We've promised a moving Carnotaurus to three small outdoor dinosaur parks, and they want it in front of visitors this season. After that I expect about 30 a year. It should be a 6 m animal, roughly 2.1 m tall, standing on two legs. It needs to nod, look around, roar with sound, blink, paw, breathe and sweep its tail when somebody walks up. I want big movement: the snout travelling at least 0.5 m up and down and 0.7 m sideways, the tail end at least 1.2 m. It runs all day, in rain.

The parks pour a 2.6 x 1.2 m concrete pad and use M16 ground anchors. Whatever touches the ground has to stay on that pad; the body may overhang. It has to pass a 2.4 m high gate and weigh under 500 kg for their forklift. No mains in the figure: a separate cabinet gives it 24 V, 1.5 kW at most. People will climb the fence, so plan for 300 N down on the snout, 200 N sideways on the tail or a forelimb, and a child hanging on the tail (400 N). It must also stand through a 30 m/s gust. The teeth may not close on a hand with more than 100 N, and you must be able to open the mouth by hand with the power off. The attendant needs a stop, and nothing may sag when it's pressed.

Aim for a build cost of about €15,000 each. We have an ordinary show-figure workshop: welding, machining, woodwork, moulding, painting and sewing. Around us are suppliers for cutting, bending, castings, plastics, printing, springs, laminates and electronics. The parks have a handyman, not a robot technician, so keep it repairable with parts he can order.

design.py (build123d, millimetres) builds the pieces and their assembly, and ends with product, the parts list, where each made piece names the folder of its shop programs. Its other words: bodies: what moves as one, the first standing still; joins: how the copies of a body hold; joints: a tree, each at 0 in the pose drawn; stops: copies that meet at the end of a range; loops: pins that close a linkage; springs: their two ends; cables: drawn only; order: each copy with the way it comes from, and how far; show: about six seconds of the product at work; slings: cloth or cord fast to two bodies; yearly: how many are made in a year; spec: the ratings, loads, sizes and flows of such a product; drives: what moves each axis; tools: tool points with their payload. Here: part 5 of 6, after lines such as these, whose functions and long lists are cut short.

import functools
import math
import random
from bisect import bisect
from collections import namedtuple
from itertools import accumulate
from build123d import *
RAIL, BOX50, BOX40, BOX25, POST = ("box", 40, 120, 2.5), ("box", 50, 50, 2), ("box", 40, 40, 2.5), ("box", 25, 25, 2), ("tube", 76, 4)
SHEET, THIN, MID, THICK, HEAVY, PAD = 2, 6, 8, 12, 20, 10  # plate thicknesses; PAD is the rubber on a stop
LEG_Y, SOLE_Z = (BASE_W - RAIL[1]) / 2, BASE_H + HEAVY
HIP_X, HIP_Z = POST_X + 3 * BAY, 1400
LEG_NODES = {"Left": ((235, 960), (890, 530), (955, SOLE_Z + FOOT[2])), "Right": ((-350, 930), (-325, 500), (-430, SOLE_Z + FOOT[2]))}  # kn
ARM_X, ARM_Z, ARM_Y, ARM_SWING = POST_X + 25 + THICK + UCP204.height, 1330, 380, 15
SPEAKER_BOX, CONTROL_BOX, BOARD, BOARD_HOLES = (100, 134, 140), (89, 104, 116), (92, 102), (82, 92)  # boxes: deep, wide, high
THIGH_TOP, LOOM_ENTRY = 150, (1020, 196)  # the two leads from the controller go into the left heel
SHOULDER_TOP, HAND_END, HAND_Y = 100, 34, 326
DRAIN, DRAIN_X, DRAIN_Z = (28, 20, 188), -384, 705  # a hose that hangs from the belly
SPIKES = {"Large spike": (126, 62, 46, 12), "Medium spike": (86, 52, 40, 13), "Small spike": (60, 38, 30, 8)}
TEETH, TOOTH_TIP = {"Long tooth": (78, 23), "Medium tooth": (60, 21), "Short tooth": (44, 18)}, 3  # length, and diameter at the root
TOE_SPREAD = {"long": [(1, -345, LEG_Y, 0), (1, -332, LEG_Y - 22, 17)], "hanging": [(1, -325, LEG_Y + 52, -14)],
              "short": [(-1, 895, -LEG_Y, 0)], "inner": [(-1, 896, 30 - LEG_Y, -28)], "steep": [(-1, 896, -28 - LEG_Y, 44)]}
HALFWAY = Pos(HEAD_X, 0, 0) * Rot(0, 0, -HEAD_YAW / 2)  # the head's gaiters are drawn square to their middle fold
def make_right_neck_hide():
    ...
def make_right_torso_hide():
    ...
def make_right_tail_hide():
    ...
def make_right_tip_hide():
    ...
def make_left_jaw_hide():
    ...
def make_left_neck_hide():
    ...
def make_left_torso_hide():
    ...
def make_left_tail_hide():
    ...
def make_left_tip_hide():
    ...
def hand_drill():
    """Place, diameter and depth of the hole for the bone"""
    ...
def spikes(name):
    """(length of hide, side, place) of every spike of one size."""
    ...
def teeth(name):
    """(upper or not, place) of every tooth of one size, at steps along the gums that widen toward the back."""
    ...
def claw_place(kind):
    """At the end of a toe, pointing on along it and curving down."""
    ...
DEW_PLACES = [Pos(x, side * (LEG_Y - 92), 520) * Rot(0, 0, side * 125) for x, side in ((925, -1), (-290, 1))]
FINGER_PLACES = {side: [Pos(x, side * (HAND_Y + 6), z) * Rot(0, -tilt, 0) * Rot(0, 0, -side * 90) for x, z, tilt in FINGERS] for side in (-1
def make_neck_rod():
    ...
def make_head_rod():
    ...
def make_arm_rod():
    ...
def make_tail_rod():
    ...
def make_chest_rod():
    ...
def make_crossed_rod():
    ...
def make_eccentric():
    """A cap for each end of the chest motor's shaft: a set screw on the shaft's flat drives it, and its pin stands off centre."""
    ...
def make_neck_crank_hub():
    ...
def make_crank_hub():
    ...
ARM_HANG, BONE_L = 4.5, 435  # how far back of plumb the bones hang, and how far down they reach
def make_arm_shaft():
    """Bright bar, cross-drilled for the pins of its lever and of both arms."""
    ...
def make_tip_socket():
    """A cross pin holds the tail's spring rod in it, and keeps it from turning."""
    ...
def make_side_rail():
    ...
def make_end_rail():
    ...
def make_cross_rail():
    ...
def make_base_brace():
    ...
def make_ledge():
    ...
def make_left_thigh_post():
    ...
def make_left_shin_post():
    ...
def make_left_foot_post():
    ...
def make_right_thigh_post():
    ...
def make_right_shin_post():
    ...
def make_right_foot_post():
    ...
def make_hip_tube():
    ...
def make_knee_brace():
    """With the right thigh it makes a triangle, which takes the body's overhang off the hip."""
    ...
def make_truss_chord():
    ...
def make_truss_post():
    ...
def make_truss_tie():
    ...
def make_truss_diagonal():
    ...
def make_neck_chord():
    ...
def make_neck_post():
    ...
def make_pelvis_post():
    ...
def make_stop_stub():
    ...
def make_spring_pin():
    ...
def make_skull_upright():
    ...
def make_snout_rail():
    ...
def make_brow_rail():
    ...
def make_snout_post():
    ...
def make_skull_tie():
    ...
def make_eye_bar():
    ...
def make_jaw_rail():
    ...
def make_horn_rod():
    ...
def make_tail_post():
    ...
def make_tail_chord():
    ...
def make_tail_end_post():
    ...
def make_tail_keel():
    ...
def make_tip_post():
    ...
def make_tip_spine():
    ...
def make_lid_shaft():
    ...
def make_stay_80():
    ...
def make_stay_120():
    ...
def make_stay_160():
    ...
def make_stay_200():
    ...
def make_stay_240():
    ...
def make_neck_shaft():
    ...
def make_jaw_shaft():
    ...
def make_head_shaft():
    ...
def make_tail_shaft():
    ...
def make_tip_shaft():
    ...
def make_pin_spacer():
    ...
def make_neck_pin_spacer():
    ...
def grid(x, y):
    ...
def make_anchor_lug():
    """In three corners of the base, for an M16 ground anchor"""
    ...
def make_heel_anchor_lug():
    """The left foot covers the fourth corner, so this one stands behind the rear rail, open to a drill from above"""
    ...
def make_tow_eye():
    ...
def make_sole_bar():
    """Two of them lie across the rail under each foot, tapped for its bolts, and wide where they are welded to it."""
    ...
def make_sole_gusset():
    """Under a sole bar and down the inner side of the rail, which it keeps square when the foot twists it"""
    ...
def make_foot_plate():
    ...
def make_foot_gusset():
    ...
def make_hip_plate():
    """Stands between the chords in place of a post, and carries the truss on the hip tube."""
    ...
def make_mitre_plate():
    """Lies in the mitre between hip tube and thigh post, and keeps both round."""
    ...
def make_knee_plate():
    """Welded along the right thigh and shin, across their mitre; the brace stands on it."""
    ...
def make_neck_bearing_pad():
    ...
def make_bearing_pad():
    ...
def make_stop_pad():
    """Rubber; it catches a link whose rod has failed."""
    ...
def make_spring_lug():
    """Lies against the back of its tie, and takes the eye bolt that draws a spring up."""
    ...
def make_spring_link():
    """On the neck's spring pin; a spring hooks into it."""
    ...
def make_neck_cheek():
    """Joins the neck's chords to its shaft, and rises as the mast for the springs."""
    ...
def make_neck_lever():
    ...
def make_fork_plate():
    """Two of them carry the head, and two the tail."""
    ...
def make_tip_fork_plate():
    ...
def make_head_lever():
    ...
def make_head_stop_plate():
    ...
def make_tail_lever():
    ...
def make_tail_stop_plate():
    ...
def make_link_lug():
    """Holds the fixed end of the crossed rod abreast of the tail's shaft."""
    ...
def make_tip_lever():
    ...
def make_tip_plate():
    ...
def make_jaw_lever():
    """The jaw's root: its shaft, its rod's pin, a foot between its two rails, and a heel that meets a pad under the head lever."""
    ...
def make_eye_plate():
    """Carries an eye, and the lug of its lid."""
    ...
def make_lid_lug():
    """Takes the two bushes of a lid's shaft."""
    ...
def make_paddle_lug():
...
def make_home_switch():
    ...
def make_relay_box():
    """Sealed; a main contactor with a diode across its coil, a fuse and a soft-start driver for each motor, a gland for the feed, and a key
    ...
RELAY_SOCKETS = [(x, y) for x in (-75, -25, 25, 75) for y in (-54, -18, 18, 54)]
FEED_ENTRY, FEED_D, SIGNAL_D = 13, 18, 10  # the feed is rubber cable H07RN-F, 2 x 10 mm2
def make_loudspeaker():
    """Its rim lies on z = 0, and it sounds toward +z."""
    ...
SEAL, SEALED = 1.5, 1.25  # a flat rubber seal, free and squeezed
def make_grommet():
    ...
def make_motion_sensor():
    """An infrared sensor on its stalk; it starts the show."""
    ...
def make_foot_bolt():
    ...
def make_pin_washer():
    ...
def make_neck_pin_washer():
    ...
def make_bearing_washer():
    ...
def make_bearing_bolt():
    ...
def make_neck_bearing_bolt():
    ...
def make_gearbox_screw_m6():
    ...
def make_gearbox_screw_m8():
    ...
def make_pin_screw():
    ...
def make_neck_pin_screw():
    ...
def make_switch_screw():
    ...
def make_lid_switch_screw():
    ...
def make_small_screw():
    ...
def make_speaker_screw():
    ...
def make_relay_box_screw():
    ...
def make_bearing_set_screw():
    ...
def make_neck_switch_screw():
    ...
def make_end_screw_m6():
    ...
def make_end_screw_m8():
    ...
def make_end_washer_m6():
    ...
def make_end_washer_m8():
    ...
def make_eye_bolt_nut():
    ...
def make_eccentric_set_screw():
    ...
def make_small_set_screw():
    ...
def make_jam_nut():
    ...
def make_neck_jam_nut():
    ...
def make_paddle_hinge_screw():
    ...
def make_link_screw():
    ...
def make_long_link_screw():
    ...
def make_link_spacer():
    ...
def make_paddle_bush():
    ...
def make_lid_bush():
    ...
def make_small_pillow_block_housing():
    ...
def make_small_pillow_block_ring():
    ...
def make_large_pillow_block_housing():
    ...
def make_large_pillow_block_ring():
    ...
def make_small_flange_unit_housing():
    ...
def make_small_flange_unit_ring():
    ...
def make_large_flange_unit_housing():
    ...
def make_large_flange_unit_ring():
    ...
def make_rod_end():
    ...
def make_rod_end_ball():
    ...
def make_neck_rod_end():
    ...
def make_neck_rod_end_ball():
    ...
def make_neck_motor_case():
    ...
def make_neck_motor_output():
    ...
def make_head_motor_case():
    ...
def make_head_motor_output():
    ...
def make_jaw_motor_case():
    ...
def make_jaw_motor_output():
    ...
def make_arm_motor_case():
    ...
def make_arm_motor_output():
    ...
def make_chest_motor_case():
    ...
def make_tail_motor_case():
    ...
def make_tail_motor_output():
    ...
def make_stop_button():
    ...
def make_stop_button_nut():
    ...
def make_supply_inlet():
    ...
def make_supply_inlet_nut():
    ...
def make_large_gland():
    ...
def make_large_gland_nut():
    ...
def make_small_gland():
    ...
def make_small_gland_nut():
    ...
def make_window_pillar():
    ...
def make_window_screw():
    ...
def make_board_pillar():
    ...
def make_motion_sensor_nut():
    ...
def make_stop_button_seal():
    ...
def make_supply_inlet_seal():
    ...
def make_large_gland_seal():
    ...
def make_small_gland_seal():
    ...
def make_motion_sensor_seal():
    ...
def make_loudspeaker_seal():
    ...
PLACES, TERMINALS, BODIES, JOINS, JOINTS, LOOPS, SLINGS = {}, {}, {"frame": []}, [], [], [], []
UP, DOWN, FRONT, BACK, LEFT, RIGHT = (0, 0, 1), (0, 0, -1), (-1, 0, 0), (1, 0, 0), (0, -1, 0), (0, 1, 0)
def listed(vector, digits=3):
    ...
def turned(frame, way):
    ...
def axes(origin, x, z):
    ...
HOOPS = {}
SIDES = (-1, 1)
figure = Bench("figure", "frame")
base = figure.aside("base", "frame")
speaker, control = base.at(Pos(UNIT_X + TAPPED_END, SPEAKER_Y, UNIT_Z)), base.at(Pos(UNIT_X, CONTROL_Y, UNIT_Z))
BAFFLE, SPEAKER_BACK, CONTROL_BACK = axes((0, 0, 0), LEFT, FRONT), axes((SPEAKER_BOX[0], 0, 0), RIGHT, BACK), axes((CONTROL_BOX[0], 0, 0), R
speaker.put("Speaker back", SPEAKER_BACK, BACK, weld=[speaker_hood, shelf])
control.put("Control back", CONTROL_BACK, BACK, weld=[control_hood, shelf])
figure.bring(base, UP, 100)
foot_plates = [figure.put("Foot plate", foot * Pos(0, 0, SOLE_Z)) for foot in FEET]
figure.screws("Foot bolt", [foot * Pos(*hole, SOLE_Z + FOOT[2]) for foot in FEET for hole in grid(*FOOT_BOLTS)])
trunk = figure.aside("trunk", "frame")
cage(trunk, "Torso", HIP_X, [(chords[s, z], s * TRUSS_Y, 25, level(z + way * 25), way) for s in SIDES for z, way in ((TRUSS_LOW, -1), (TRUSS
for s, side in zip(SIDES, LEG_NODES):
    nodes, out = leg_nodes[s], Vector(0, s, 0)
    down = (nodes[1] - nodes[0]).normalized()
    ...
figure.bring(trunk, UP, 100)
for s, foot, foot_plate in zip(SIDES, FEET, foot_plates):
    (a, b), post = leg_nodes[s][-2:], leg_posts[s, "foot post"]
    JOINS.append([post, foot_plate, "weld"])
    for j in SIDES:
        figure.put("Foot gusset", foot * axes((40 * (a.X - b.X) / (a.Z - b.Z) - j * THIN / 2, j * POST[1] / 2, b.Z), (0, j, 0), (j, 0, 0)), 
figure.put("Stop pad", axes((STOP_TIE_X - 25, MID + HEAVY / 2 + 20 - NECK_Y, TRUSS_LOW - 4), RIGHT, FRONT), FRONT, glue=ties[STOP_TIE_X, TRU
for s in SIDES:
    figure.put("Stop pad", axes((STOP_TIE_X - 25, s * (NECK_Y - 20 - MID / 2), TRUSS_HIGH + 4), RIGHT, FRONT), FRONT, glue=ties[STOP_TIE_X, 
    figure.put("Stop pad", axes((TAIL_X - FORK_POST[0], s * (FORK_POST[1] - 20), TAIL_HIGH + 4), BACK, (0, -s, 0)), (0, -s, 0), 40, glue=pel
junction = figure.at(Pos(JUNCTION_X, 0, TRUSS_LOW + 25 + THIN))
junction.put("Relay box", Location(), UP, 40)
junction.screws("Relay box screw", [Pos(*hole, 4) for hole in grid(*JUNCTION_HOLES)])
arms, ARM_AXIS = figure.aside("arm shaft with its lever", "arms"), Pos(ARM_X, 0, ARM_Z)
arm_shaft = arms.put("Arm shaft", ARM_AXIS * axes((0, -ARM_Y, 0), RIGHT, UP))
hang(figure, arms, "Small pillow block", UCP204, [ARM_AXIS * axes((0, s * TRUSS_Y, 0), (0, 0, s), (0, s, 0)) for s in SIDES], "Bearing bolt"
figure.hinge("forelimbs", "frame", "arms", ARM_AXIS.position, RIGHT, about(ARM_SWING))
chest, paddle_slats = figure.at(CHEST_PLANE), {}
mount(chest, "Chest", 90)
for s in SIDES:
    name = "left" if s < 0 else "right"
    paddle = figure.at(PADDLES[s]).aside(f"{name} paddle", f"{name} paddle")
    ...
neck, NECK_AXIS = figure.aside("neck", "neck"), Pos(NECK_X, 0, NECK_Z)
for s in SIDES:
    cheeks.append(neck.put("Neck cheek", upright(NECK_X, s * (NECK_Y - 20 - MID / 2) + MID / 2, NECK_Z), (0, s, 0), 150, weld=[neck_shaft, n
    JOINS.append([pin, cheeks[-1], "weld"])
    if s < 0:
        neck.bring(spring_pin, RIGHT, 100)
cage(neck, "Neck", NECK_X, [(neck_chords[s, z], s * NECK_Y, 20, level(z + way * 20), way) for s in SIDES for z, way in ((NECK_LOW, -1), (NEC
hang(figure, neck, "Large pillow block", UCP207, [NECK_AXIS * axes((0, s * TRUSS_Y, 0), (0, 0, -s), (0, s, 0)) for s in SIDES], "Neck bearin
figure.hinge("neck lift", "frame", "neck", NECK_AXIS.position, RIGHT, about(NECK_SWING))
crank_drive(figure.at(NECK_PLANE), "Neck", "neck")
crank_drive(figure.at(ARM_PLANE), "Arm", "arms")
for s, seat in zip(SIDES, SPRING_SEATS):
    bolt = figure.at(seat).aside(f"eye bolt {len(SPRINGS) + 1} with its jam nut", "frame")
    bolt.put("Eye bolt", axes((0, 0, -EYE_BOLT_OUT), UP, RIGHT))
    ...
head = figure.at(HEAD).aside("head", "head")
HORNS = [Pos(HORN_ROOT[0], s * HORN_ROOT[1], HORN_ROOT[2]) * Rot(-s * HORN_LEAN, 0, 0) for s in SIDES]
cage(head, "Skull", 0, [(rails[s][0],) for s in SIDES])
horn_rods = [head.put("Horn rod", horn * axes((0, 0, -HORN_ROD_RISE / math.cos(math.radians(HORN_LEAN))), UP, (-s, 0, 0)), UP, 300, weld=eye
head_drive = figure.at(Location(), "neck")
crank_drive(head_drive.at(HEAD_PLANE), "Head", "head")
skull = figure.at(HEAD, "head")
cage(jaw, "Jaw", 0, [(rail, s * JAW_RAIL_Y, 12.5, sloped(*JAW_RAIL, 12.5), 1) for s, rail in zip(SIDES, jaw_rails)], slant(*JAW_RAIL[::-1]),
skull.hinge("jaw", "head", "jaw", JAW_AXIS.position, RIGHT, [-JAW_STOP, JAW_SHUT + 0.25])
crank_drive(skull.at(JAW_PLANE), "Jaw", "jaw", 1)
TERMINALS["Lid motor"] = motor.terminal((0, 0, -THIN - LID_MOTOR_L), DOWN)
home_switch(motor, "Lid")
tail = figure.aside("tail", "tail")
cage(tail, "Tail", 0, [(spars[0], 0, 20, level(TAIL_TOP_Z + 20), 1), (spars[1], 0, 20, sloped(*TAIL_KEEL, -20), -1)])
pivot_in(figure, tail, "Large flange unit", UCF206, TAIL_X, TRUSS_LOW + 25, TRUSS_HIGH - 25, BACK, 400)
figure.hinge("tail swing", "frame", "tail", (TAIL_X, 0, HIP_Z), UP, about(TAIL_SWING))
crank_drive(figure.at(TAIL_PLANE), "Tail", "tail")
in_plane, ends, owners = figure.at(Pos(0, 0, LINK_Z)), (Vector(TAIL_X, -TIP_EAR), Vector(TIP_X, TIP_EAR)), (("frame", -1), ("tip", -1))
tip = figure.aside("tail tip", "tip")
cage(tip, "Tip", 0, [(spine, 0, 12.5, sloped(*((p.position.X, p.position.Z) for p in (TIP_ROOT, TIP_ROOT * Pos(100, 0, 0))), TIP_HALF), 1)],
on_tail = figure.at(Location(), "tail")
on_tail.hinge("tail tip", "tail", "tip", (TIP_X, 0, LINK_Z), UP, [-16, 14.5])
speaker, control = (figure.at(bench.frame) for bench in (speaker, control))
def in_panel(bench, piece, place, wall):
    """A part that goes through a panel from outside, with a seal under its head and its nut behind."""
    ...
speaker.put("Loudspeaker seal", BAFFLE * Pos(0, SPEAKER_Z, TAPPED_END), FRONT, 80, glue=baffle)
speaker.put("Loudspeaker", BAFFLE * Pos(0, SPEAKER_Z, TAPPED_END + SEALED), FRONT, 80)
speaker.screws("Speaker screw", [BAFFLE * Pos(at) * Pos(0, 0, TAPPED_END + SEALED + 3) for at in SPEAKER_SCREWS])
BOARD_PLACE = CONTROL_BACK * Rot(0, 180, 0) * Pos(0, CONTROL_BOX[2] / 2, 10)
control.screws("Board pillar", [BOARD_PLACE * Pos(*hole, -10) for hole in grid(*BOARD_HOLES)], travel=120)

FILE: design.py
control.put("Control board", BOARD_PLACE, FRONT, 120)
for (_, _, x, z), name in zip(HOOD_HOLES["Control hood"][1:3], ("Large gland", "Small gland")):
    in_panel(control, name, axes((x, -CONTROL_BOX[1] / 2, z), BACK, LEFT), SHEET)
control.screws("Window pillar", [BOARD_PLACE * Pos(*hole, 1.6) for hole in grid(*BOARD_HOLES)], travel=120)
for bench, box, name in ((speaker, SPEAKER_BOX, "Speaker hood"), (control, CONTROL_BOX, "Control hood")):
    wall, _, x, z = HOOD_HOLES[name][0]
    bench.put("Grommet", axes((x, -wall * box[1] / 2, z), BACK, (0, -wall, 0)), (0, -wall, 0), 10)
in_panel(control, "Motion sensor", Pos(*SENSOR_AT, CONTROL_BOX[2]), SHEET)
front = control.at(BOARD_PLACE * Pos(0, 0, 1.6 + WINDOW_PILLAR))
window = front.aside("window with its gasket", "frame")
pane = window.put("Control window", Location())
window.put("Window gasket", Pos(0, 0, -GASKET), DOWN, glue=pane)
front.bring(window, UP, 40)
front.screws("Window screw", [Pos(*hole, WINDOW) for hole in grid(*BOARD_HOLES)])

# ---------------------------------------------------------------- the hide is glued to the cage, and dressed
HANDS = {-1: "Left", 1: "Right"}
on_body = {"Torso": figure, "Neck": figure.at(Location(), "neck"), "Tail": on_tail, "Tip": figure.at(Location(), "tip"), "Skull": skull, "Jaw": skull.at(Location(), "jaw")}
hides = {}
for part in ("Tip", "Tail", "Neck", "Torso", "Jaw", "Skull"):
    for s in SIDES:
        hides[part, s] = on_body[part].put(f"{HANDS[s]} {part.lower()} hide", Location(), (0, s, 0), 500, glue=[*HOOPS[part].values(), *([hides[part, -1]] if s > 0 else [])])
# With the paddles at mid stroke, one slat of each is bedded to the foam in a bead of elastic glue: it draws the flank in, and the others push and are free to slide.
JOINS.extend([paddle_slats[s][GLUED_SLAT], hides["Torso", s], "glue"] for s in SIDES)
# Every seam is bonded and sealed with silicone. For service the seam round a flap, or along a gaiter, is slit, and sealed again afterwards.
flaps = {s: figure.put(f"{HANDS[s]} belly flap", Location(), DOWN, 200, glue=hides["Torso", s]) for s in SIDES}
skull.put("Cheek flap", Location(), RIGHT, 200, glue=hides["Skull", 1])
# A gaiter is bonded by its hems to the hide on both sides of its joint, so that nothing slides and no rain gets in.
for name, own, other, place in (("neck", "Neck", "Torso", Location()), ("tail", "Tail", "Torso", Location()), ("tip", "Tail", "Tip", Location()), ("nape", "Neck", "Skull", HALFWAY), ("throat", "Neck", "Jaw", HALFWAY)):
    for s in SIDES:
        seams = [*([hides[name, -1]] if s > 0 else []), *([hides["nape", s]] if name == "throat" else [])]
        hides[name, s] = on_body[own].put(f"{HANDS[s]} {name} gaiter", place, (0, s, 0), 500, glue=[hides[own, s], hides[other, s], *seams])
        SLINGS.append([hides[name, s], on_body[own].body, on_body[other].body])
figure.put("Drain hose", Pos(DRAIN_X, 0, DRAIN_Z), DOWN, glue=flaps[1])
for s in SIDES:
    arm = figure.at(ARM_AXIS * Rot(0, -ARM_HANG, 0) * Rot(0, 0, 90 - 90 * s) * Pos(0, ARM_Y - 15, 0)).aside(f"{HANDS[s].lower()} arm", "arms")
    hub = arm.put("Arm hub", axes((0, -15, 0), RIGHT, UP))
    bone = arm.put("Arm bone", Location(), DOWN, weld=hub)
    figure.bring(arm, (0, s, 0), 100)
    figure.at(ARM_AXIS * Rot(0, -ARM_HANG, 0)).put("Cross pin", axes((-20, s * (ARM_Y - 15), 0), UP, BACK), FRONT, 50, "arms", press=[arm_shaft, hub])
    # The shoulder is glued to the torso and stands still; the hand is glued on the bone, and a gaiter gives between them.
    shoulder = figure.put(f"{HANDS[s]} shoulder hide", Location(), (0, s, 0), 200, glue=hides["Torso", s])
    hand = figure.put("Hand", Pos(0, s * HAND_Y, 0), turned(hand_drill()[0], UP), 100, "arms", glue=bone)
    outer = figure.put(f"{HANDS[s]} arm outer gaiter", Location(), (0, s, 0), 200, glue=[shoulder, hand])
    inner = figure.put(f"{HANDS[s]} arm inner gaiter", Location(), DOWN, 400, glue=[hides["Torso", s], outer, hand])
    SLINGS.extend([half, "frame", "arms"] for half in (outer, inner))
    for place in FINGER_PLACES[s]:
        finger = figure.put("Finger", place, DOWN, 60, "arms", glue=hand)
        figure.put("Finger claw", place * claw_place("finger"), DOWN, 60, "arms", glue=finger)
    hides["outer", s] = figure.put(f"{HANDS[s]} leg outer hide", Location(), (0, s, 0), 300, glue=[hides["Torso", s], *HOOPS[HANDS[s]].values()])
    hides["inner", s] = figure.put(f"{HANDS[s]} leg inner hide", Location(), (0, -s, 0), 200, glue=[hides["outer", s], *(hoop for (post, _), hoop in HOOPS[HANDS[s]].items() if post)])
    digit = figure.put("Dew toe", DEW_PLACES[s > 0], (0, -s, 0), glue=hides["inner", s])
    figure.put("Dew claw", DEW_PLACES[s > 0] * claw_place("dew"), (0, -s, 0), glue=digit)
for kind, spread in TOE_SPREAD.items():
    for s, x, y, turn in spread:
        foot = figure.at(Pos(x, y, 0) * Rot(0, 0, turn))
        digit = foot.put(f"{kind.capitalize()} toe", Location(), FRONT, 200, glue=hides["inner" if abs(y) < LEG_Y else "outer", s])
        foot.put("Toe claw", claw_place(kind), UP, 200, glue=digit)
palate = skull.put("Palate", Location(), FRONT, 600, glue=[hides["Skull", s] for s in SIDES])
floor = on_body["Jaw"].put("Mouth floor", Location(), FRONT, 600, glue=[hides["Jaw", s] for s in SIDES])
tongue = on_body["Jaw"].put("Tongue", Location(), FRONT, 600, glue=floor)
webs = [on_body["Jaw"].put(f"{HANDS[s]} cheek web", Location(), (0, s, 0), 100, glue=[palate, floor]) for s in SIDES]
webs.append(skull.put("Throat web", Location(), FRONT, 600, glue=[palate, floor, *webs]))
SLINGS.extend([web, "jaw", "head"] for web in webs)
for name in TEETH:
    for upper, place in teeth(name):
        on_body["Skull" if upper else "Jaw"].put(name, place, turned(place, UP), 20, glue=palate if upper else floor)
for s, horn, rod in zip(SIDES, HORNS, horn_rods):
    skull.put("Horn", horn, turned(horn, UP), 140, glue=[rod, hides["Skull", s]])
for name in SPIKES:
    for part, s, place in spikes(name):
        gaiter = {"Head gaiter": ("nape", "Neck"), "Neck gaiter": ("neck", "Neck"), "Tail gaiter": ("tail", "Tail"), "Tip gaiter": ("tip", "Tail")}
        under, nearest = gaiter.get(part, (part, part))
        on_body[nearest].put(name, place, turned(place, UP), 40, glue=hides[under, s])

# ---------------------------------------------------------------- the loom
CABLES = []


def cable(d, start, way, end, finish="black rubber"):
    """From one terminal to another; a terminal is a body, a point and the way that its cable leaves, and way lists (body, point) between them."""
    points = [Vector(start[1]), *(Vector(at) for _, at in way), Vector(end[1])]
    ways = [Vector(start[2]), *((b - a).normalized() + (c - b).normalized() for a, b, c in zip(points, points[1:], points[2:])), -Vector(end[2])]
    bodies = [start[0], *(body for body, _ in way), end[0]]
    CABLES.append({"d": d, "finish": finish, "through": [[body, listed(at, 1), listed(toward.normalized())] for body, at, toward in zip(bodies, points, ways)]})


def on(bench, *points):
    return [(bench.body, (bench.frame * Pos(at)).position) for at in points]


def lane(stations, y, z):
    return [(body, at + (0, y, z)) for body, at in stations]


on_neck = figure.at(Location(), "neck")
# It runs along the truss, then in a slack arch over the neck's shaft, and in another beside the head's; its ties are left out
TO_CHEST = on(figure, (-470, 103, 1315), (-760, 103, 1300))
TO_NECK = TO_CHEST + on(figure, (-1000, 103, 1310), (-1230, 103, 1400), (-1380, 45, 1470), (-1500, 30, 1550))
TO_HEAD = TO_NECK + on(on_neck, (-1660, 25, 1490), (-1980, 15, 1490), (-2130, 62, 1490)) + on(skull, (-150, 14, 1490))
# For each lead: its diameter, the socket of the relay box, and its way.
LEADS = {"Chest switch": (4, (0, 1), on(figure, (-400, -10, 1335), (-525, 0, 1322))),
         "Chest motor": (7, (0, 0), on(figure, (-420, -45, 1555))),
         "Neck motor": (10, (1, 1), lane(TO_CHEST, -11, -5) + on(figure, (-920, 40, 1360))),
         "Neck switch": (4, (0, 2), lane(TO_CHEST, 0, -17) + on(figure, (-825, 85, 1200), (-860, 30, 1060), (-1000, -40, 972))),
         "Arm motor": (7, (1, 0), lane(TO_CHEST, -11, 6) + on(figure, (-900, 60, 1430))),
         "Arm switch": (4, (0, 3), lane(TO_CHEST, -11, -17) + on(figure, (-900, 20, 1272), (-1020, -55, 1290), (-1170, -35, 1305))),
         "Head motor": (8, (1, 2), lane(TO_CHEST, 11, -12) + on(figure, (-1200, 108, 1280), (-1390, 50, 1262), (-1480, 38, 1275))),
         "Head switch": (4, (2, 0), lane(TO_NECK, -10, 16) + on(on_neck, (-1620, -5, 1440))),
         "Jaw motor": (8, (1, 3), lane(TO_HEAD, 10, 2) + on(skull, (-268, 38, 1530), (-305, 95, 1620), (-420, 112, 1658), (-575, 110, 1645))),
         "Jaw switch": (4, (2, 1), lane(TO_HEAD, 0, -2) + on(skull, (-250, 14, 1500), (-290, 30, 1565))),
         "Lid motor": (5, (2, 3), lane(TO_HEAD, 10, 14) + on(skull, (-232, 26, 1520), (-262, 22, 1620), (-285, 4, 1712))),
         "Lid switch": (4, (2, 2), lane(TO_HEAD, 0, 10) + on(skull, (-228, 12, 1520), (-245, 6, 1620), (-290, -10, 1790), (-390, 0, 1812))),
         "Tail motor": (8, (3, 2), on(figure, (110, 8, 1330))),
         "Tail switch": (4, (3, 3), on(figure, (130, 95, 1305), (280, 150, 1290), (380, 205, 1255)))}


def relay_socket(column, row):
    return junction.terminal((*RELAY_SOCKETS[4 * column + row], JUNCTION[2] + SOCKET), UP)


for name, (d, (column, row), way) in LEADS.items():
    start = relay_socket(column, row)
    cable(d, start, [("frame", start[1] + (45, 0, 45) if column == 3 else start[1] + (-45, 0, 32 + 16 * column)), *way], TERMINALS[name])

# Power and signals leave the controller by its two glands, and go up the left leg beside its post and through the hip.
(knee, ankle, sole), inside = LEG_NODES["Left"], POST[1] / 2 + 11 - LEG_Y
for d, gland_at, row, off in ((FEED_D, HOOD_HOLES["Control hood"][1], FEED_ENTRY % 4, -10), (SIGNAL_D, HOOD_HOLES["Control hood"][2], 0, 10)):
    way = on(figure, (1078 + 2 * off, -80, 146), (LOOM_ENTRY[0] + off, -275, LOOM_ENTRY[1]), (sole[0] + 12 + off, inside + 10, 275), (ankle[0] + 14 + off, inside, 430), (ankle[0] - 40, inside, 565 + off),
             (480, inside, 800 + off), (knee[0] + 30 + off, inside + 1, 925 + off), (knee[0] - 35 + off, inside, 1010), (knee[0] - 82 + off, 18 - LEG_Y, 1140),
             (HIP_X - 68 + off, -LEG_Y, 1310), (HIP_X - 60, 70 - LEG_Y, HIP_Z - off), (HIP_X - 85, -230, HIP_Z + 10 - off),
             (36, -90 - 2 * off, 1435))
    cable(d, control.terminal((gland_at[2], -CONTROL_BOX[1] / 2 - SEALED - 16, gland_at[3]), LEFT), way, relay_socket(3, row))

on_board = control.at(BOARD_PLACE)
plug_of = lambda name, pin=0: on_board.terminal(Vector(*BOARD_PLUGS[name], 1.6 + 7) + (1.9 * pin, 0, 0), UP)
gland_of = lambda k, off: control.terminal((HOOD_HOLES["Control hood"][k][2] + off, 9 - SEALED - CONTROL_BOX[1] / 2, HOOD_HOLES["Control hood"][k][3]), RIGHT)
behind = lambda at, y=0, z=0: speaker.at(SPEAKER_BACK).terminal((at[0] + y, at[1] + z, 3 + SEALED - PANEL_DEEP), DOWN)


def across(x, z):
    """Through the grommets of both boxes."""
    out, into = HOOD_HOLES["Speaker hood"][0], HOOD_HOLES["Control hood"][0]
    return (on(speaker, *((out[2] + x, y - SPEAKER_BOX[1] / 2, out[3] + z) for y in (8, -8))) + on(control, *((into[2] + x, y + CONTROL_BOX[1] / 2, into[3] + z) for y in (8, -8))))


for off, finish in ((-3.2, "red plastic"), (3.2, "black plastic")):
    cable(6, behind(INLET_AT, -2 * off, -4), across(off, -3), gland_of(1, off), finish)
for s, finish in zip(SIDES, ("red plastic", "black plastic")):
    cable(2, behind(INLET_AT, 4 * s, 8), [*across(4.5 + s, 2.5), *on(control, (46, 30 + s, 80))], plug_of("supply", s), finish)
    cable(2, behind(STOP_AT, -4) if s < 0 else behind(INLET_AT, 11, 4), [*on(speaker, (56 + s, -36, 88 if s < 0 else 66)), *across(s, 5.5), *on(control, (46, 30 + s, 70))], plug_of("stop", s), "red plastic")
    cable(2, speaker.at(BAFFLE).terminal((26, SPEAKER_Z + 4 * s, -35), BACK), [*across(s - 4.5, 2.5), *on(control, (40, 26 + s, 34))], plug_of("speaker", s), finish)
cable(2, behind(STOP_AT, 4), on(speaker, (62, -18, 84)), behind(INLET_AT, -11, 4), "red plastic")  # the stop loop runs on through the inlet, to the attendant's button
cable(3, control.terminal((*SENSOR_AT, CONTROL_BOX[2] + SEALED - 8), DOWN), on(control, (34, 28, 94)), plug_of("sensor"))
cable(4, gland_of(2, 2), [], plug_of("relays"))
cable(4, gland_of(2, -2), on(control, (42, -22, 62)), plug_of("switches"))

if __name__ == "__main__":
    assembly = Compound(children=[
        *[place * piece for piece in [make_side_rail()] for place in PLACES["Side rail"]],  # Side rail
        *[place * piece for piece in [make_end_rail()] for place in PLACES["End rail"]],  # End rail
        *[place * piece for piece in [make_cross_rail()] for place in PLACES["Cross rail"]],  # Cross rail
        *[place * piece for piece in [make_base_brace()] for place in PLACES["Base brace"]],  # Base brace
        *[place * piece for piece in [make_ledge()] for place in PLACES["Ledge"]],  # Ledge
        *[place * piece for piece in [make_anchor_lug()] for place in PLACES["Anchor lug"]],  # Anchor lug
        *[place * piece for piece in [make_heel_anchor_lug()] for place in PLACES["Heel anchor lug"]],  # Heel anchor lug
        *[place * piece for piece in [make_tow_eye()] for place in PLACES["Tow eye"]],  # Tow eye
        *[place * piece for piece in [make_sole_bar()] for place in PLACES["Sole bar"]],  # Sole bar
        *[place * piece for piece in [make_sole_gusset()] for place in PLACES["Sole gusset"]],  # Sole gusset
        *[place * piece for piece in [make_unit_shelf()] for place in PLACES["Unit shelf"]],  # Unit shelf
        *[place * piece for piece in [make_speaker_hood()] for place in PLACES["Speaker hood"]],  # Speaker hood
        *[place * piece for piece in [make_control_hood()] for place in PLACES["Control hood"]],  # Control hood
        *[place * piece for piece in [make_speaker_back()] for place in PLACES["Speaker back"]],  # Speaker back
        *[place * piece for piece in [make_speaker_baffle()] for place in PLACES["Speaker baffle"]],  # Speaker baffle
        *[place * piece for piece in [make_control_back()] for place in PLACES["Control back"]],  # Control back
        *[place * piece for piece in [make_foot_plate()] for place in PLACES["Foot plate"]],  # Foot plate
        *[place * piece for piece in [make_foot_bolt()] for place in PLACES["Foot bolt"]],  # Foot bolt
        *[place * piece for piece in [make_truss_chord()] for place in PLACES["Truss chord"]],  # Truss chord
        *[place * piece for piece in [make_truss_post()] for place in PLACES["Truss post"]],  # Truss post
        *[place * piece for piece in [make_truss_diagonal()] for place in PLACES["Truss diagonal"]],  # Truss diagonal
        *[place * piece for piece in [make_hip_plate()] for place in PLACES["Hip plate"]],  # Hip plate
        *[place * piece for piece in [make_truss_tie()] for place in PLACES["Truss tie"]],  # Truss tie
        *[place * piece for piece in [make_neck_bearing_pad()] for place in PLACES["Neck bearing pad"]],  # Neck bearing pad
        *[place * piece for piece in [make_bearing_pad()] for place in PLACES["Bearing pad"]],  # Bearing pad
        *[place * piece for piece in [make_spring_lug()] for place in PLACES["Spring lug"]],  # Spring lug
        *[place * piece for piece in [make_neck_motor_plate()] for place in PLACES["Neck motor plate"]],  # Neck motor plate
        *[place * piece for piece in [make_arm_motor_plate()] for place in PLACES["Arm motor plate"]],  # Arm motor plate
        *[place * piece for piece in [make_chest_motor_plate()] for place in PLACES["Chest motor plate"]],  # Chest motor plate
        *[place * piece for piece in [make_tail_motor_plate()] for place in PLACES["Tail motor plate"]],  # Tail motor plate
        *[place * piece for piece in [make_junction_rail()] for place in PLACES["Junction rail"]],  # Junction rail
        *[place * piece for piece in [make_paddle_lug()] for place in PLACES["Paddle lug"]],  # Paddle lug
        *[place * piece for piece in [make_fork_plate()] for place in PLACES["Fork plate"]],  # Fork plate
        *[place * piece for piece in [make_pelvis_post()] for place in PLACES["Pelvis post"]],  # Pelvis post
        *[place * piece for piece in [make_stop_stub()] for place in PLACES["Stop stub"]],  # Stop stub
        *[place * piece for piece in [make_link_lug()] for place in PLACES["Link lug"]],  # Link lug
        *[place * piece for piece in [make_torso_hoop_5()] for place in PLACES["Torso hoop 5"]],  # Torso hoop 5
        *[place * piece for piece in [make_stay_200()] for place in PLACES["Stay 200"]],  # Stay 200
        *[place * piece for piece in [make_torso_hoop_6()] for place in PLACES["Torso hoop 6"]],  # Torso hoop 6
        *[place * piece for piece in [make_stay_160()] for place in PLACES["Stay 160"]],  # Stay 160
        *[place * piece for piece in [make_torso_hoop_4()] for place in PLACES["Torso hoop 4"]],  # Torso hoop 4
        *[place * piece for piece in [make_torso_hoop_7()] for place in PLACES["Torso hoop 7"]],  # Torso hoop 7
        *[place * piece for piece in [make_torso_hoop_3()] for place in PLACES["Torso hoop 3"]],  # Torso hoop 3
        *[place * piece for piece in [make_stay_240()] for place in PLACES["Stay 240"]],  # Stay 240
        *[place * piece for piece in [make_torso_hoop_2()] for place in PLACES["Torso hoop 2"]],  # Torso hoop 2
        *[place * piece for piece in [make_torso_hoop_1()] for place in PLACES["Torso hoop 1"]],  # Torso hoop 1
        *[place * piece for piece in [make_torso_spine_wire()] for place in PLACES["Torso spine wire"]],  # Torso spine wire
        *[place * piece for piece in [make_left_torso_back_wire()] for place in PLACES["Left torso back wire"]],  # Left torso back wire
        *[place * piece for piece in [make_right_torso_back_wire()] for place in PLACES["Right torso back wire"]],  # Right torso back wire
        *[place * piece for piece in [make_left_torso_belly_wire()] for place in PLACES["Left torso belly wire"]],  # Left torso belly wire
        *[place * piece for piece in [make_right_torso_belly_wire()] for place in PLACES["Right torso belly wire"]],  # Right torso belly wire
        *[place * piece for piece in [make_torso_keel_wire()] for place in PLACES["Torso keel wire"]],  # Torso keel wire
        *[place * piece for piece in [make_hip_tube()] for place in PLACES["Hip tube"]],  # Hip tube
        *[place * piece for piece in [make_mitre_plate()] for place in PLACES["Mitre plate"]],  # Mitre plate
        *[place * piece for piece in [make_left_thigh_post()] for place in PLACES["Left thigh post"]],  # Left thigh post
        *[place * piece for piece in [make_left_leg_hoop_1()] for place in PLACES["Left leg hoop 1"]],  # Left leg hoop 1
        *[place * piece for piece in [make_left_leg_hoop_2()] for place in PLACES["Left leg hoop 2"]],  # Left leg hoop 2
        *[place * piece for piece in [make_left_shin_post()] for place in PLACES["Left shin post"]],  # Left shin post
        *[place * piece for piece in [make_left_leg_hoop_3()] for place in PLACES["Left leg hoop 3"]],  # Left leg hoop 3
        *[place * piece for piece in [make_stay_120()] for place in PLACES["Stay 120"]],  # Stay 120
        *[place * piece for piece in [make_left_leg_hoop_4()] for place in PLACES["Left leg hoop 4"]],  # Left leg hoop 4
        *[place * piece for piece in [make_left_foot_post()] for place in PLACES["Left foot post"]],  # Left foot post
        *[place * piece for piece in [make_left_leg_hoop_5()] for place in PLACES["Left leg hoop 5"]],  # Left leg hoop 5
        *[place * piece for piece in [make_stay_80()] for place in PLACES["Stay 80"]],  # Stay 80
        *[place * piece for piece in [make_left_leg_hoop_6()] for place in PLACES["Left leg hoop 6"]],  # Left leg hoop 6
        *[place * piece for piece in [make_right_thigh_post()] for place in PLACES["Right thigh post"]],  # Right thigh post
        *[place * piece for piece in [make_right_leg_hoop_1()] for place in PLACES["Right leg hoop 1"]],  # Right leg hoop 1
        *[place * piece for piece in [make_right_leg_hoop_2()] for place in PLACES["Right leg hoop 2"]],  # Right leg hoop 2
        *[place * piece for piece in [make_right_shin_post()] for place in PLACES["Right shin post"]],  # Right shin post
        *[place * piece for piece in [make_right_leg_hoop_3()] for place in PLACES["Right leg hoop 3"]],  # Right leg hoop 3
        *[place * piece for piece in [make_right_leg_hoop_4()] for place in PLACES["Right leg hoop 4"]],  # Right leg hoop 4
        *[place * piece for piece in [make_right_foot_post()] for place in PLACES["Right foot post"]],  # Right foot post
        *[place * piece for piece in [make_right_leg_hoop_5()] for place in PLACES["Right leg hoop 5"]],  # Right leg hoop 5
        *[place * piece for piece in [make_knee_plate()] for place in PLACES["Knee plate"]],  # Knee plate
        *[place * piece for piece in [make_knee_brace()] for place in PLACES["Knee brace"]],  # Knee brace
        *[place * piece for piece in [make_foot_gusset()] for place in PLACES["Foot gusset"]],  # Foot gusset
        *[place * piece for piece in [make_stop_pad()] for place in PLACES["Stop pad"]],  # Stop pad
        *[place * piece for piece in [make_relay_box()] for place in PLACES["Relay box"]],  # Relay box
        *[place * piece for piece in [make_relay_box_screw()] for place in PLACES["Relay box screw"]],  # Relay box screw
        *[place * piece for piece in [make_arm_shaft()] for place in PLACES["Arm shaft"]],  # Arm shaft
        *[place * piece for piece in [make_arm_lever()] for place in PLACES["Arm lever"]],  # Arm lever
        *[place * piece for piece in [make_cross_pin()] for place in PLACES["Cross pin"]],  # Cross pin
        *[place * piece for piece in [make_small_pillow_block_housing()] for place in PLACES["Small pillow block housing"]],  # Small pillow block housing

        *[place * piece for piece in [make_small_pillow_block_ring()] for place in PLACES["Small pillow block ring"]],  # Small pillow block ring
        *[place * piece for piece in [make_bearing_set_screw()] for place in PLACES["Bearing set screw"]],  # Bearing set screw
        *[place * piece for piece in [make_bearing_bolt()] for place in PLACES["Bearing bolt"]],  # Bearing bolt
        *[place * piece for piece in [make_chest_motor_case()] for place in PLACES["Chest motor case"]],  # Chest motor case
        *[place * piece for piece in [make_chest_motor_output()] for place in PLACES["Chest motor output"]],  # Chest motor output
        *[place * piece for piece in [make_gearbox_screw_m6()] for place in PLACES["Gearbox screw M6"]],  # Gearbox screw M6
        *[place * piece for piece in [make_switch_block()] for place in PLACES["Switch block"]],  # Switch block
        *[place * piece for piece in [make_home_switch()] for place in PLACES["Home switch"]],  # Home switch
        *[place * piece for piece in [make_switch_screw()] for place in PLACES["Switch screw"]],  # Switch screw
        *[place * piece for piece in [make_paddle_arm()] for place in PLACES["Paddle arm"]],  # Paddle arm
        *[place * piece for piece in [make_paddle_slat()] for place in PLACES["Paddle slat"]],  # Paddle slat
        *[place * piece for piece in [make_paddle_bush()] for place in PLACES["Paddle bush"]],  # Paddle bush
        *[place * piece for piece in [make_paddle_hinge_screw()] for place in PLACES["Paddle hinge screw"]],  # Paddle hinge screw
        *[place * piece for piece in [make_eccentric()] for place in PLACES["Eccentric"]],  # Eccentric
        *[place * piece for piece in [make_eccentric_set_screw()] for place in PLACES["Eccentric set screw"]],  # Eccentric set screw
        *[place * piece for piece in [make_chest_rod()] for place in PLACES["Chest rod"]],  # Chest rod
        *[place * piece for piece in [make_rod_end()] for place in PLACES["Rod end"]],  # Rod end
        *[place * piece for piece in [make_rod_end_ball()] for place in PLACES["Rod end ball"]],  # Rod end ball
        *[place * piece for piece in [make_jam_nut()] for place in PLACES["Jam nut"]],  # Jam nut
        *[place * piece for piece in [make_pin_spacer()] for place in PLACES["Pin spacer"]],  # Pin spacer
        *[place * piece for piece in [make_pin_washer()] for place in PLACES["Pin washer"]],  # Pin washer
        *[place * piece for piece in [make_pin_screw()] for place in PLACES["Pin screw"]],  # Pin screw
        *[place * piece for piece in [make_neck_shaft()] for place in PLACES["Neck shaft"]],  # Neck shaft
        *[place * piece for piece in [make_neck_lever()] for place in PLACES["Neck lever"]],  # Neck lever
        *[place * piece for piece in [make_spring_pin()] for place in PLACES["Spring pin"]],  # Spring pin
        *[place * piece for piece in [make_spring_link()] for place in PLACES["Spring link"]],  # Spring link
        *[place * piece for piece in [make_neck_cheek()] for place in PLACES["Neck cheek"]],  # Neck cheek
        *[place * piece for piece in [make_neck_chord()] for place in PLACES["Neck chord"]],  # Neck chord
        *[place * piece for piece in [make_neck_post()] for place in PLACES["Neck post"]],  # Neck post
        *[place * piece for piece in [make_head_motor_plate()] for place in PLACES["Head motor plate"]],  # Head motor plate
        *[place * piece for piece in [make_neck_hoop_3()] for place in PLACES["Neck hoop 3"]],  # Neck hoop 3
        *[place * piece for piece in [make_neck_hoop_2()] for place in PLACES["Neck hoop 2"]],  # Neck hoop 2
        *[place * piece for piece in [make_neck_hoop_1()] for place in PLACES["Neck hoop 1"]],  # Neck hoop 1
        *[place * piece for piece in [make_neck_spine_wire()] for place in PLACES["Neck spine wire"]],  # Neck spine wire
        *[place * piece for piece in [make_left_neck_back_wire()] for place in PLACES["Left neck back wire"]],  # Left neck back wire
        *[place * piece for piece in [make_right_neck_back_wire()] for place in PLACES["Right neck back wire"]],  # Right neck back wire
        *[place * piece for piece in [make_left_neck_lower_wire()] for place in PLACES["Left neck lower wire"]],  # Left neck lower wire
        *[place * piece for piece in [make_right_neck_lower_wire()] for place in PLACES["Right neck lower wire"]],  # Right neck lower wire
        *[place * piece for piece in [make_neck_keel_wire()] for place in PLACES["Neck keel wire"]],  # Neck keel wire
        *[place * piece for piece in [make_large_pillow_block_housing()] for place in PLACES["Large pillow block housing"]],  # Large pillow block housing
        *[place * piece for piece in [make_large_pillow_block_ring()] for place in PLACES["Large pillow block ring"]],  # Large pillow block ring
        *[place * piece for piece in [make_neck_bearing_bolt()] for place in PLACES["Neck bearing bolt"]],  # Neck bearing bolt
        *[place * piece for piece in [make_neck_motor_case()] for place in PLACES["Neck motor case"]],  # Neck motor case
        *[place * piece for piece in [make_neck_motor_output()] for place in PLACES["Neck motor output"]],  # Neck motor output
        *[place * piece for piece in [make_gearbox_screw_m8()] for place in PLACES["Gearbox screw M8"]],  # Gearbox screw M8
        *[place * piece for piece in [make_neck_switch_screw()] for place in PLACES["Neck switch screw"]],  # Neck switch screw
        *[place * piece for piece in [make_neck_crank_hub()] for place in PLACES["Neck crank hub"]],  # Neck crank hub
        *[place * piece for piece in [make_neck_crank()] for place in PLACES["Neck crank"]],  # Neck crank
        *[place * piece for piece in [make_end_washer_m8()] for place in PLACES["End washer M8"]],  # End washer M8
        *[place * piece for piece in [make_end_screw_m8()] for place in PLACES["End screw M8"]],  # End screw M8
        *[place * piece for piece in [make_neck_rod()] for place in PLACES["Neck rod"]],  # Neck rod
        *[place * piece for piece in [make_neck_rod_end()] for place in PLACES["Neck rod end"]],  # Neck rod end
        *[place * piece for piece in [make_neck_rod_end_ball()] for place in PLACES["Neck rod end ball"]],  # Neck rod end ball
        *[place * piece for piece in [make_neck_jam_nut()] for place in PLACES["Neck jam nut"]],  # Neck jam nut
        *[place * piece for piece in [make_neck_pin_spacer()] for place in PLACES["Neck pin spacer"]],  # Neck pin spacer
        *[place * piece for piece in [make_neck_pin_washer()] for place in PLACES["Neck pin washer"]],  # Neck pin washer
        *[place * piece for piece in [make_neck_pin_screw()] for place in PLACES["Neck pin screw"]],  # Neck pin screw
        *[place * piece for piece in [make_arm_motor_case()] for place in PLACES["Arm motor case"]],  # Arm motor case
        *[place * piece for piece in [make_arm_motor_output()] for place in PLACES["Arm motor output"]],  # Arm motor output
        *[place * piece for piece in [make_arm_crank()] for place in PLACES["Arm crank"]],  # Arm crank
        *[place * piece for piece in [make_end_washer_m6()] for place in PLACES["End washer M6"]],  # End washer M6
        *[place * piece for piece in [make_end_screw_m6()] for place in PLACES["End screw M6"]],  # End screw M6
        *[place * piece for piece in [make_arm_rod()] for place in PLACES["Arm rod"]],  # Arm rod
        *[place * piece for piece in [make_eye_bolt()] for place in PLACES["Eye bolt"]],  # Eye bolt
        *[place * piece for piece in [make_eye_bolt_nut()] for place in PLACES["Eye bolt nut"]],  # Eye bolt nut
        *[place * piece for piece in [make_neck_spring()] for place in PLACES["Neck spring"]],  # Neck spring
        *[place * piece for piece in [make_head_shaft()] for place in PLACES["Head shaft"]],  # Head shaft
        *[place * piece for piece in [make_head_lever()] for place in PLACES["Head lever"]],  # Head lever
        *[place * piece for piece in [make_head_stop_plate()] for place in PLACES["Head stop plate"]],  # Head stop plate
        *[place * piece for piece in [make_skull_upright()] for place in PLACES["Skull upright"]],  # Skull upright
        *[place * piece for piece in [make_snout_rail()] for place in PLACES["Snout rail"]],  # Snout rail
        *[place * piece for piece in [make_brow_rail()] for place in PLACES["Brow rail"]],  # Brow rail
        *[place * piece for piece in [make_snout_post()] for place in PLACES["Snout post"]],  # Snout post
        *[place * piece for piece in [make_skull_tie()] for place in PLACES["Skull tie"]],  # Skull tie
        *[place * piece for piece in [make_jaw_motor_plate()] for place in PLACES["Jaw motor plate"]],  # Jaw motor plate
        *[place * piece for piece in [make_lid_motor_plate()] for place in PLACES["Lid motor plate"]],  # Lid motor plate
        *[place * piece for piece in [make_eye_bar()] for place in PLACES["Eye bar"]],  # Eye bar
        *[place * piece for piece in [make_eye_plate()] for place in PLACES["Eye plate"]],  # Eye plate
        *[place * piece for piece in [make_lid_lug()] for place in PLACES["Lid lug"]],  # Lid lug
        *[place * piece for piece in [make_skull_hoop_4()] for place in PLACES["Skull hoop 4"]],  # Skull hoop 4
        *[place * piece for piece in [make_skull_hoop_3()] for place in PLACES["Skull hoop 3"]],  # Skull hoop 3
        *[place * piece for piece in [make_skull_hoop_2()] for place in PLACES["Skull hoop 2"]],  # Skull hoop 2
        *[place * piece for piece in [make_skull_hoop_1()] for place in PLACES["Skull hoop 1"]],  # Skull hoop 1
        *[place * piece for piece in [make_skull_spine_wire()] for place in PLACES["Skull spine wire"]],  # Skull spine wire
        *[place * piece for piece in [make_left_skull_back_wire()] for place in PLACES["Left skull back wire"]],  # Left skull back wire
        *[place * piece for piece in [make_right_skull_back_wire()] for place in PLACES["Right skull back wire"]],  # Right skull back wire
        *[place * piece for piece in [make_horn_rod()] for place in PLACES["Horn rod"]],  # Horn rod
        *[place * piece for piece in [make_large_flange_unit_housing()] for place in PLACES["Large flange unit housing"]],  # Large flange unit housing
        *[place * piece for piece in [make_large_flange_unit_ring()] for place in PLACES["Large flange unit ring"]],  # Large flange unit ring
        *[place * piece for piece in [make_head_motor_case()] for place in PLACES["Head motor case"]],  # Head motor case
        *[place * piece for piece in [make_head_motor_output()] for place in PLACES["Head motor output"]],  # Head motor output
        *[place * piece for piece in [make_crank_hub()] for place in PLACES["Crank hub"]],  # Crank hub
        *[place * piece for piece in [make_head_crank()] for place in PLACES["Head crank"]],  # Head crank
        *[place * piece for piece in [make_head_rod()] for place in PLACES["Head rod"]],  # Head rod
        *[place * piece for piece in [make_jaw_shaft()] for place in PLACES["Jaw shaft"]],  # Jaw shaft
        *[place * piece for piece in [make_jaw_lever()] for place in PLACES["Jaw lever"]],  # Jaw lever
        *[place * piece for piece in [make_jaw_rail()] for place in PLACES["Jaw rail"]],  # Jaw rail
        *[place * piece for piece in [make_jaw_hoop_5()] for place in PLACES["Jaw hoop 5"]],  # Jaw hoop 5
        *[place * piece for piece in [make_jaw_hoop_4()] for place in PLACES["Jaw hoop 4"]],  # Jaw hoop 4
        *[place * piece for piece in [make_jaw_hoop_3()] for place in PLACES["Jaw hoop 3"]],  # Jaw hoop 3
        *[place * piece for piece in [make_jaw_hoop_2()] for place in PLACES["Jaw hoop 2"]],  # Jaw hoop 2
        *[place * piece for piece in [make_jaw_hoop_1()] for place in PLACES["Jaw hoop 1"]],  # Jaw hoop 1
        *[place * piece for piece in [make_left_jaw_side_wire()] for place in PLACES["Left jaw side wire"]],  # Left jaw side wire
        *[place * piece for piece in [make_right_jaw_side_wire()] for place in PLACES["Right jaw side wire"]],  # Right jaw side wire
        *[place * piece for piece in [make_jaw_keel_wire()] for place in PLACES["Jaw keel wire"]],  # Jaw keel wire
        *[place * piece for piece in [make_jaw_motor_case()] for place in PLACES["Jaw motor case"]],  # Jaw motor case
        *[place * piece for piece in [make_jaw_motor_output()] for place in PLACES["Jaw motor output"]],  # Jaw motor output
        *[place * piece for piece in [make_jaw_crank()] for place in PLACES["Jaw crank"]],  # Jaw crank
        *[place * piece for piece in [make_gas_spring_cylinder()] for place in PLACES["Gas spring cylinder"]],  # Gas spring cylinder
        *[place * piece for piece in [make_gas_spring_rod()] for place in PLACES["Gas spring rod"]],  # Gas spring rod
        *[place * piece for piece in [make_lid_bush()] for place in PLACES["Lid bush"]],  # Lid bush
        *[place * piece for piece in [make_eye()] for place in PLACES["Eye"]],  # Eye
        *[place * piece for piece in [make_eyelid()] for place in PLACES["Eyelid"]],  # Eyelid
        *[place * piece for piece in [make_thread_insert()] for place in PLACES["Thread insert"]],  # Thread insert
        *[place * piece for piece in [make_lid_shaft()] for place in PLACES["Lid shaft"]],  # Lid shaft
        *[place * piece for piece in [make_lid_lever()] for place in PLACES["Lid lever"]],  # Lid lever
        *[place * piece for piece in [make_small_set_screw()] for place in PLACES["Small set screw"]],  # Small set screw
        *[place * piece for piece in [make_lid_motor_case()] for place in PLACES["Lid motor case"]],  # Lid motor case
        *[place * piece for piece in [make_lid_motor_output()] for place in PLACES["Lid motor output"]],  # Lid motor output
        *[place * piece for piece in [make_small_screw()] for place in PLACES["Small screw"]],  # Small screw
        *[place * piece for piece in [make_lid_crank()] for place in PLACES["Lid crank"]],  # Lid crank
        *[place * piece for piece in [make_lid_switch_screw()] for place in PLACES["Lid switch screw"]],  # Lid switch screw
        *[place * piece for piece in [make_lid_link()] for place in PLACES["Lid link"]],  # Lid link
        *[place * piece for piece in [make_long_link_screw()] for place in PLACES["Long link screw"]],  # Long link screw
        *[place * piece for piece in [make_link_spacer()] for place in PLACES["Link spacer"]],  # Link spacer
        *[place * piece for piece in [make_link_screw()] for place in PLACES["Link screw"]],  # Link screw
        *[place * piece for piece in [make_tail_shaft()] for place in PLACES["Tail shaft"]],  # Tail shaft
        *[place * piece for piece in [make_tail_lever()] for place in PLACES["Tail lever"]],  # Tail lever
        *[place * piece for piece in [make_tail_stop_plate()] for place in PLACES["Tail stop plate"]],  # Tail stop plate
        *[place * piece for piece in [make_tail_post()] for place in PLACES["Tail post"]],  # Tail post
        *[place * piece for piece in [make_tail_chord()] for place in PLACES["Tail chord"]],  # Tail chord
        *[place * piece for piece in [make_tail_keel()] for place in PLACES["Tail keel"]],  # Tail keel
        *[place * piece for piece in [make_tail_end_post()] for place in PLACES["Tail end post"]],  # Tail end post
        *[place * piece for piece in [make_tip_fork_plate()] for place in PLACES["Tip fork plate"]],  # Tip fork plate
        *[place * piece for piece in [make_tail_hoop_1()] for place in PLACES["Tail hoop 1"]],  # Tail hoop 1
        *[place * piece for piece in [make_tail_hoop_2()] for place in PLACES["Tail hoop 2"]],  # Tail hoop 2
        *[place * piece for piece in [make_tail_hoop_3()] for place in PLACES["Tail hoop 3"]],  # Tail hoop 3
        *[place * piece for piece in [make_tail_hoop_4()] for place in PLACES["Tail hoop 4"]],  # Tail hoop 4
        *[place * piece for piece in [make_tail_spine_wire()] for place in PLACES["Tail spine wire"]],  # Tail spine wire
        *[place * piece for piece in [make_left_tail_side_wire()] for place in PLACES["Left tail side wire"]],  # Left tail side wire
        *[place * piece for piece in [make_right_tail_side_wire()] for place in PLACES["Right tail side wire"]],  # Right tail side wire
        *[place * piece for piece in [make_tail_keel_wire()] for place in PLACES["Tail keel wire"]],  # Tail keel wire
        *[place * piece for piece in [make_tail_motor_case()] for place in PLACES["Tail motor case"]],  # Tail motor case
        *[place * piece for piece in [make_tail_motor_output()] for place in PLACES["Tail motor output"]],  # Tail motor output
        *[place * piece for piece in [make_tail_crank()] for place in PLACES["Tail crank"]],  # Tail crank
        *[place * piece for piece in [make_tail_rod()] for place in PLACES["Tail rod"]],  # Tail rod
        *[place * piece for piece in [make_crossed_rod()] for place in PLACES["Crossed rod"]],  # Crossed rod
        *[place * piece for piece in [make_tip_shaft()] for place in PLACES["Tip shaft"]],  # Tip shaft
        *[place * piece for piece in [make_tip_lever()] for place in PLACES["Tip lever"]],  # Tip lever
        *[place * piece for piece in [make_tip_plate()] for place in PLACES["Tip plate"]],  # Tip plate
        *[place * piece for piece in [make_tip_post()] for place in PLACES["Tip post"]],  # Tip post
        *[place * piece for piece in [make_tip_spine()] for place in PLACES["Tip spine"]],  # Tip spine
        *[place * piece for piece in [make_tip_socket()] for place in PLACES["Tip socket"]],  # Tip socket
        *[place * piece for piece in [make_tip_hoop_1()] for place in PLACES["Tip hoop 1"]],  # Tip hoop 1
        *[place * piece for piece in [make_tip_hoop_2()] for place in PLACES["Tip hoop 2"]],  # Tip hoop 2
        *[place * piece for piece in [make_tip_hoop_3()] for place in PLACES["Tip hoop 3"]],  # Tip hoop 3
        *[place * piece for piece in [make_tip_hoop_4()] for place in PLACES["Tip hoop 4"]],  # Tip hoop 4
        *[place * piece for piece in [make_tip_spine_wire()] for place in PLACES["Tip spine wire"]],  # Tip spine wire
        *[place * piece for piece in [make_tip_keel_wire()] for place in PLACES["Tip keel wire"]],  # Tip keel wire
        *[place * piece for piece in [make_tip_rod()] for place in PLACES["Tip rod"]],  # Tip rod
        *[place * piece for piece in [make_small_flange_unit_housing()] for place in PLACES["Small flange unit housing"]],  # Small flange unit housing
        *[place * piece for piece in [make_small_flange_unit_ring()] for place in PLACES["Small flange unit ring"]],  # Small flange unit ring
        *[place * piece for piece in [make_bearing_washer()] for place in PLACES["Bearing washer"]],  # Bearing washer
        *[place * piece for piece in [make_stop_button_seal()] for place in PLACES["Stop button seal"]],  # Stop button seal
        *[place * piece for piece in [make_stop_button()] for place in PLACES["Stop button"]],  # Stop button
        *[place * piece for piece in [make_stop_button_nut()] for place in PLACES["Stop button nut"]],  # Stop button nut
        *[place * piece for piece in [make_supply_inlet_seal()] for place in PLACES["Supply inlet seal"]],  # Supply inlet seal
        *[place * piece for piece in [make_supply_inlet()] for place in PLACES["Supply inlet"]],  # Supply inlet
        *[place * piece for piece in [make_supply_inlet_nut()] for place in PLACES["Supply inlet nut"]],  # Supply inlet nut
        *[place * piece for piece in [make_loudspeaker_seal()] for place in PLACES["Loudspeaker seal"]],  # Loudspeaker seal
        *[place * piece for piece in [make_loudspeaker()] for place in PLACES["Loudspeaker"]],  # Loudspeaker
        *[place * piece for piece in [make_speaker_screw()] for place in PLACES["Speaker screw"]],  # Speaker screw
        *[place * piece for piece in [make_board_pillar()] for place in PLACES["Board pillar"]],  # Board pillar
        *[place * piece for piece in [make_control_board()] for place in PLACES["Control board"]],  # Control board
        *[place * piece for piece in [make_large_gland_seal()] for place in PLACES["Large gland seal"]],  # Large gland seal
        *[place * piece for piece in [make_large_gland()] for place in PLACES["Large gland"]],  # Large gland
        *[place * piece for piece in [make_large_gland_nut()] for place in PLACES["Large gland nut"]],  # Large gland nut
        *[place * piece for piece in [make_small_gland_seal()] for place in PLACES["Small gland seal"]],  # Small gland seal
        *[place * piece for piece in [make_small_gland()] for place in PLACES["Small gland"]],  # Small gland
        *[place * piece for piece in [make_small_gland_nut()] for place in PLACES["Small gland nut"]],  # Small gland nut
        *[place * piece for piece in [make_window_pillar()] for place in PLACES["Window pillar"]],  # Window pillar
        *[place * piece for piece in [make_grommet()] for place in PLACES["Grommet"]],  # Grommet
        *[place * piece for piece in [make_motion_sensor_seal()] for place in PLACES["Motion sensor seal"]],  # Motion sensor seal
        *[place * piece for piece in [make_motion_sensor()] for place in PLACES["Motion sensor"]],  # Motion sensor
        *[place * piece for piece in [make_motion_sensor_nut()] for place in PLACES["Motion sensor nut"]],  # Motion sensor nut
        *[place * piece for piece in [make_control_window()] for place in PLACES["Control window"]],  # Control window
        *[place * piece for piece in [make_window_gasket()] for place in PLACES["Window gasket"]],  # Window gasket
        *[place * piece for piece in [make_window_screw()] for place in PLACES["Window screw"]],  # Window screw
        *[place * piece for piece in [make_left_tip_hide()] for place in PLACES["Left tip hide"]],  # Left tip hide
        *[place * piece for piece in [make_right_tip_hide()] for place in PLACES["Right tip hide"]],  # Right tip hide
        *[place * piece for piece in [make_left_tail_hide()] for place in PLACES["Left tail hide"]],  # Left tail hide
        *[place * piece for piece in [make_right_tail_hide()] for place in PLACES["Right tail hide"]],  # Right tail hide
        *[place * piece for piece in [make_left_neck_hide()] for place in PLACES["Left neck hide"]],  # Left neck hide
        *[place * piece for piece in [make_right_neck_hide()] for place in PLACES["Right neck hide"]],  # Right neck hide
        *[place * piece for piece in [make_left_torso_hide()] for place in PLACES["Left torso hide"]],  # Left torso hide
        *[place * piece for piece in [make_right_torso_hide()] for place in PLACES["Right torso hide"]],  # Right torso hide
        *[place * piece for piece in [make_left_jaw_hide()] for place in PLACES["Left jaw hide"]],  # Left jaw hide
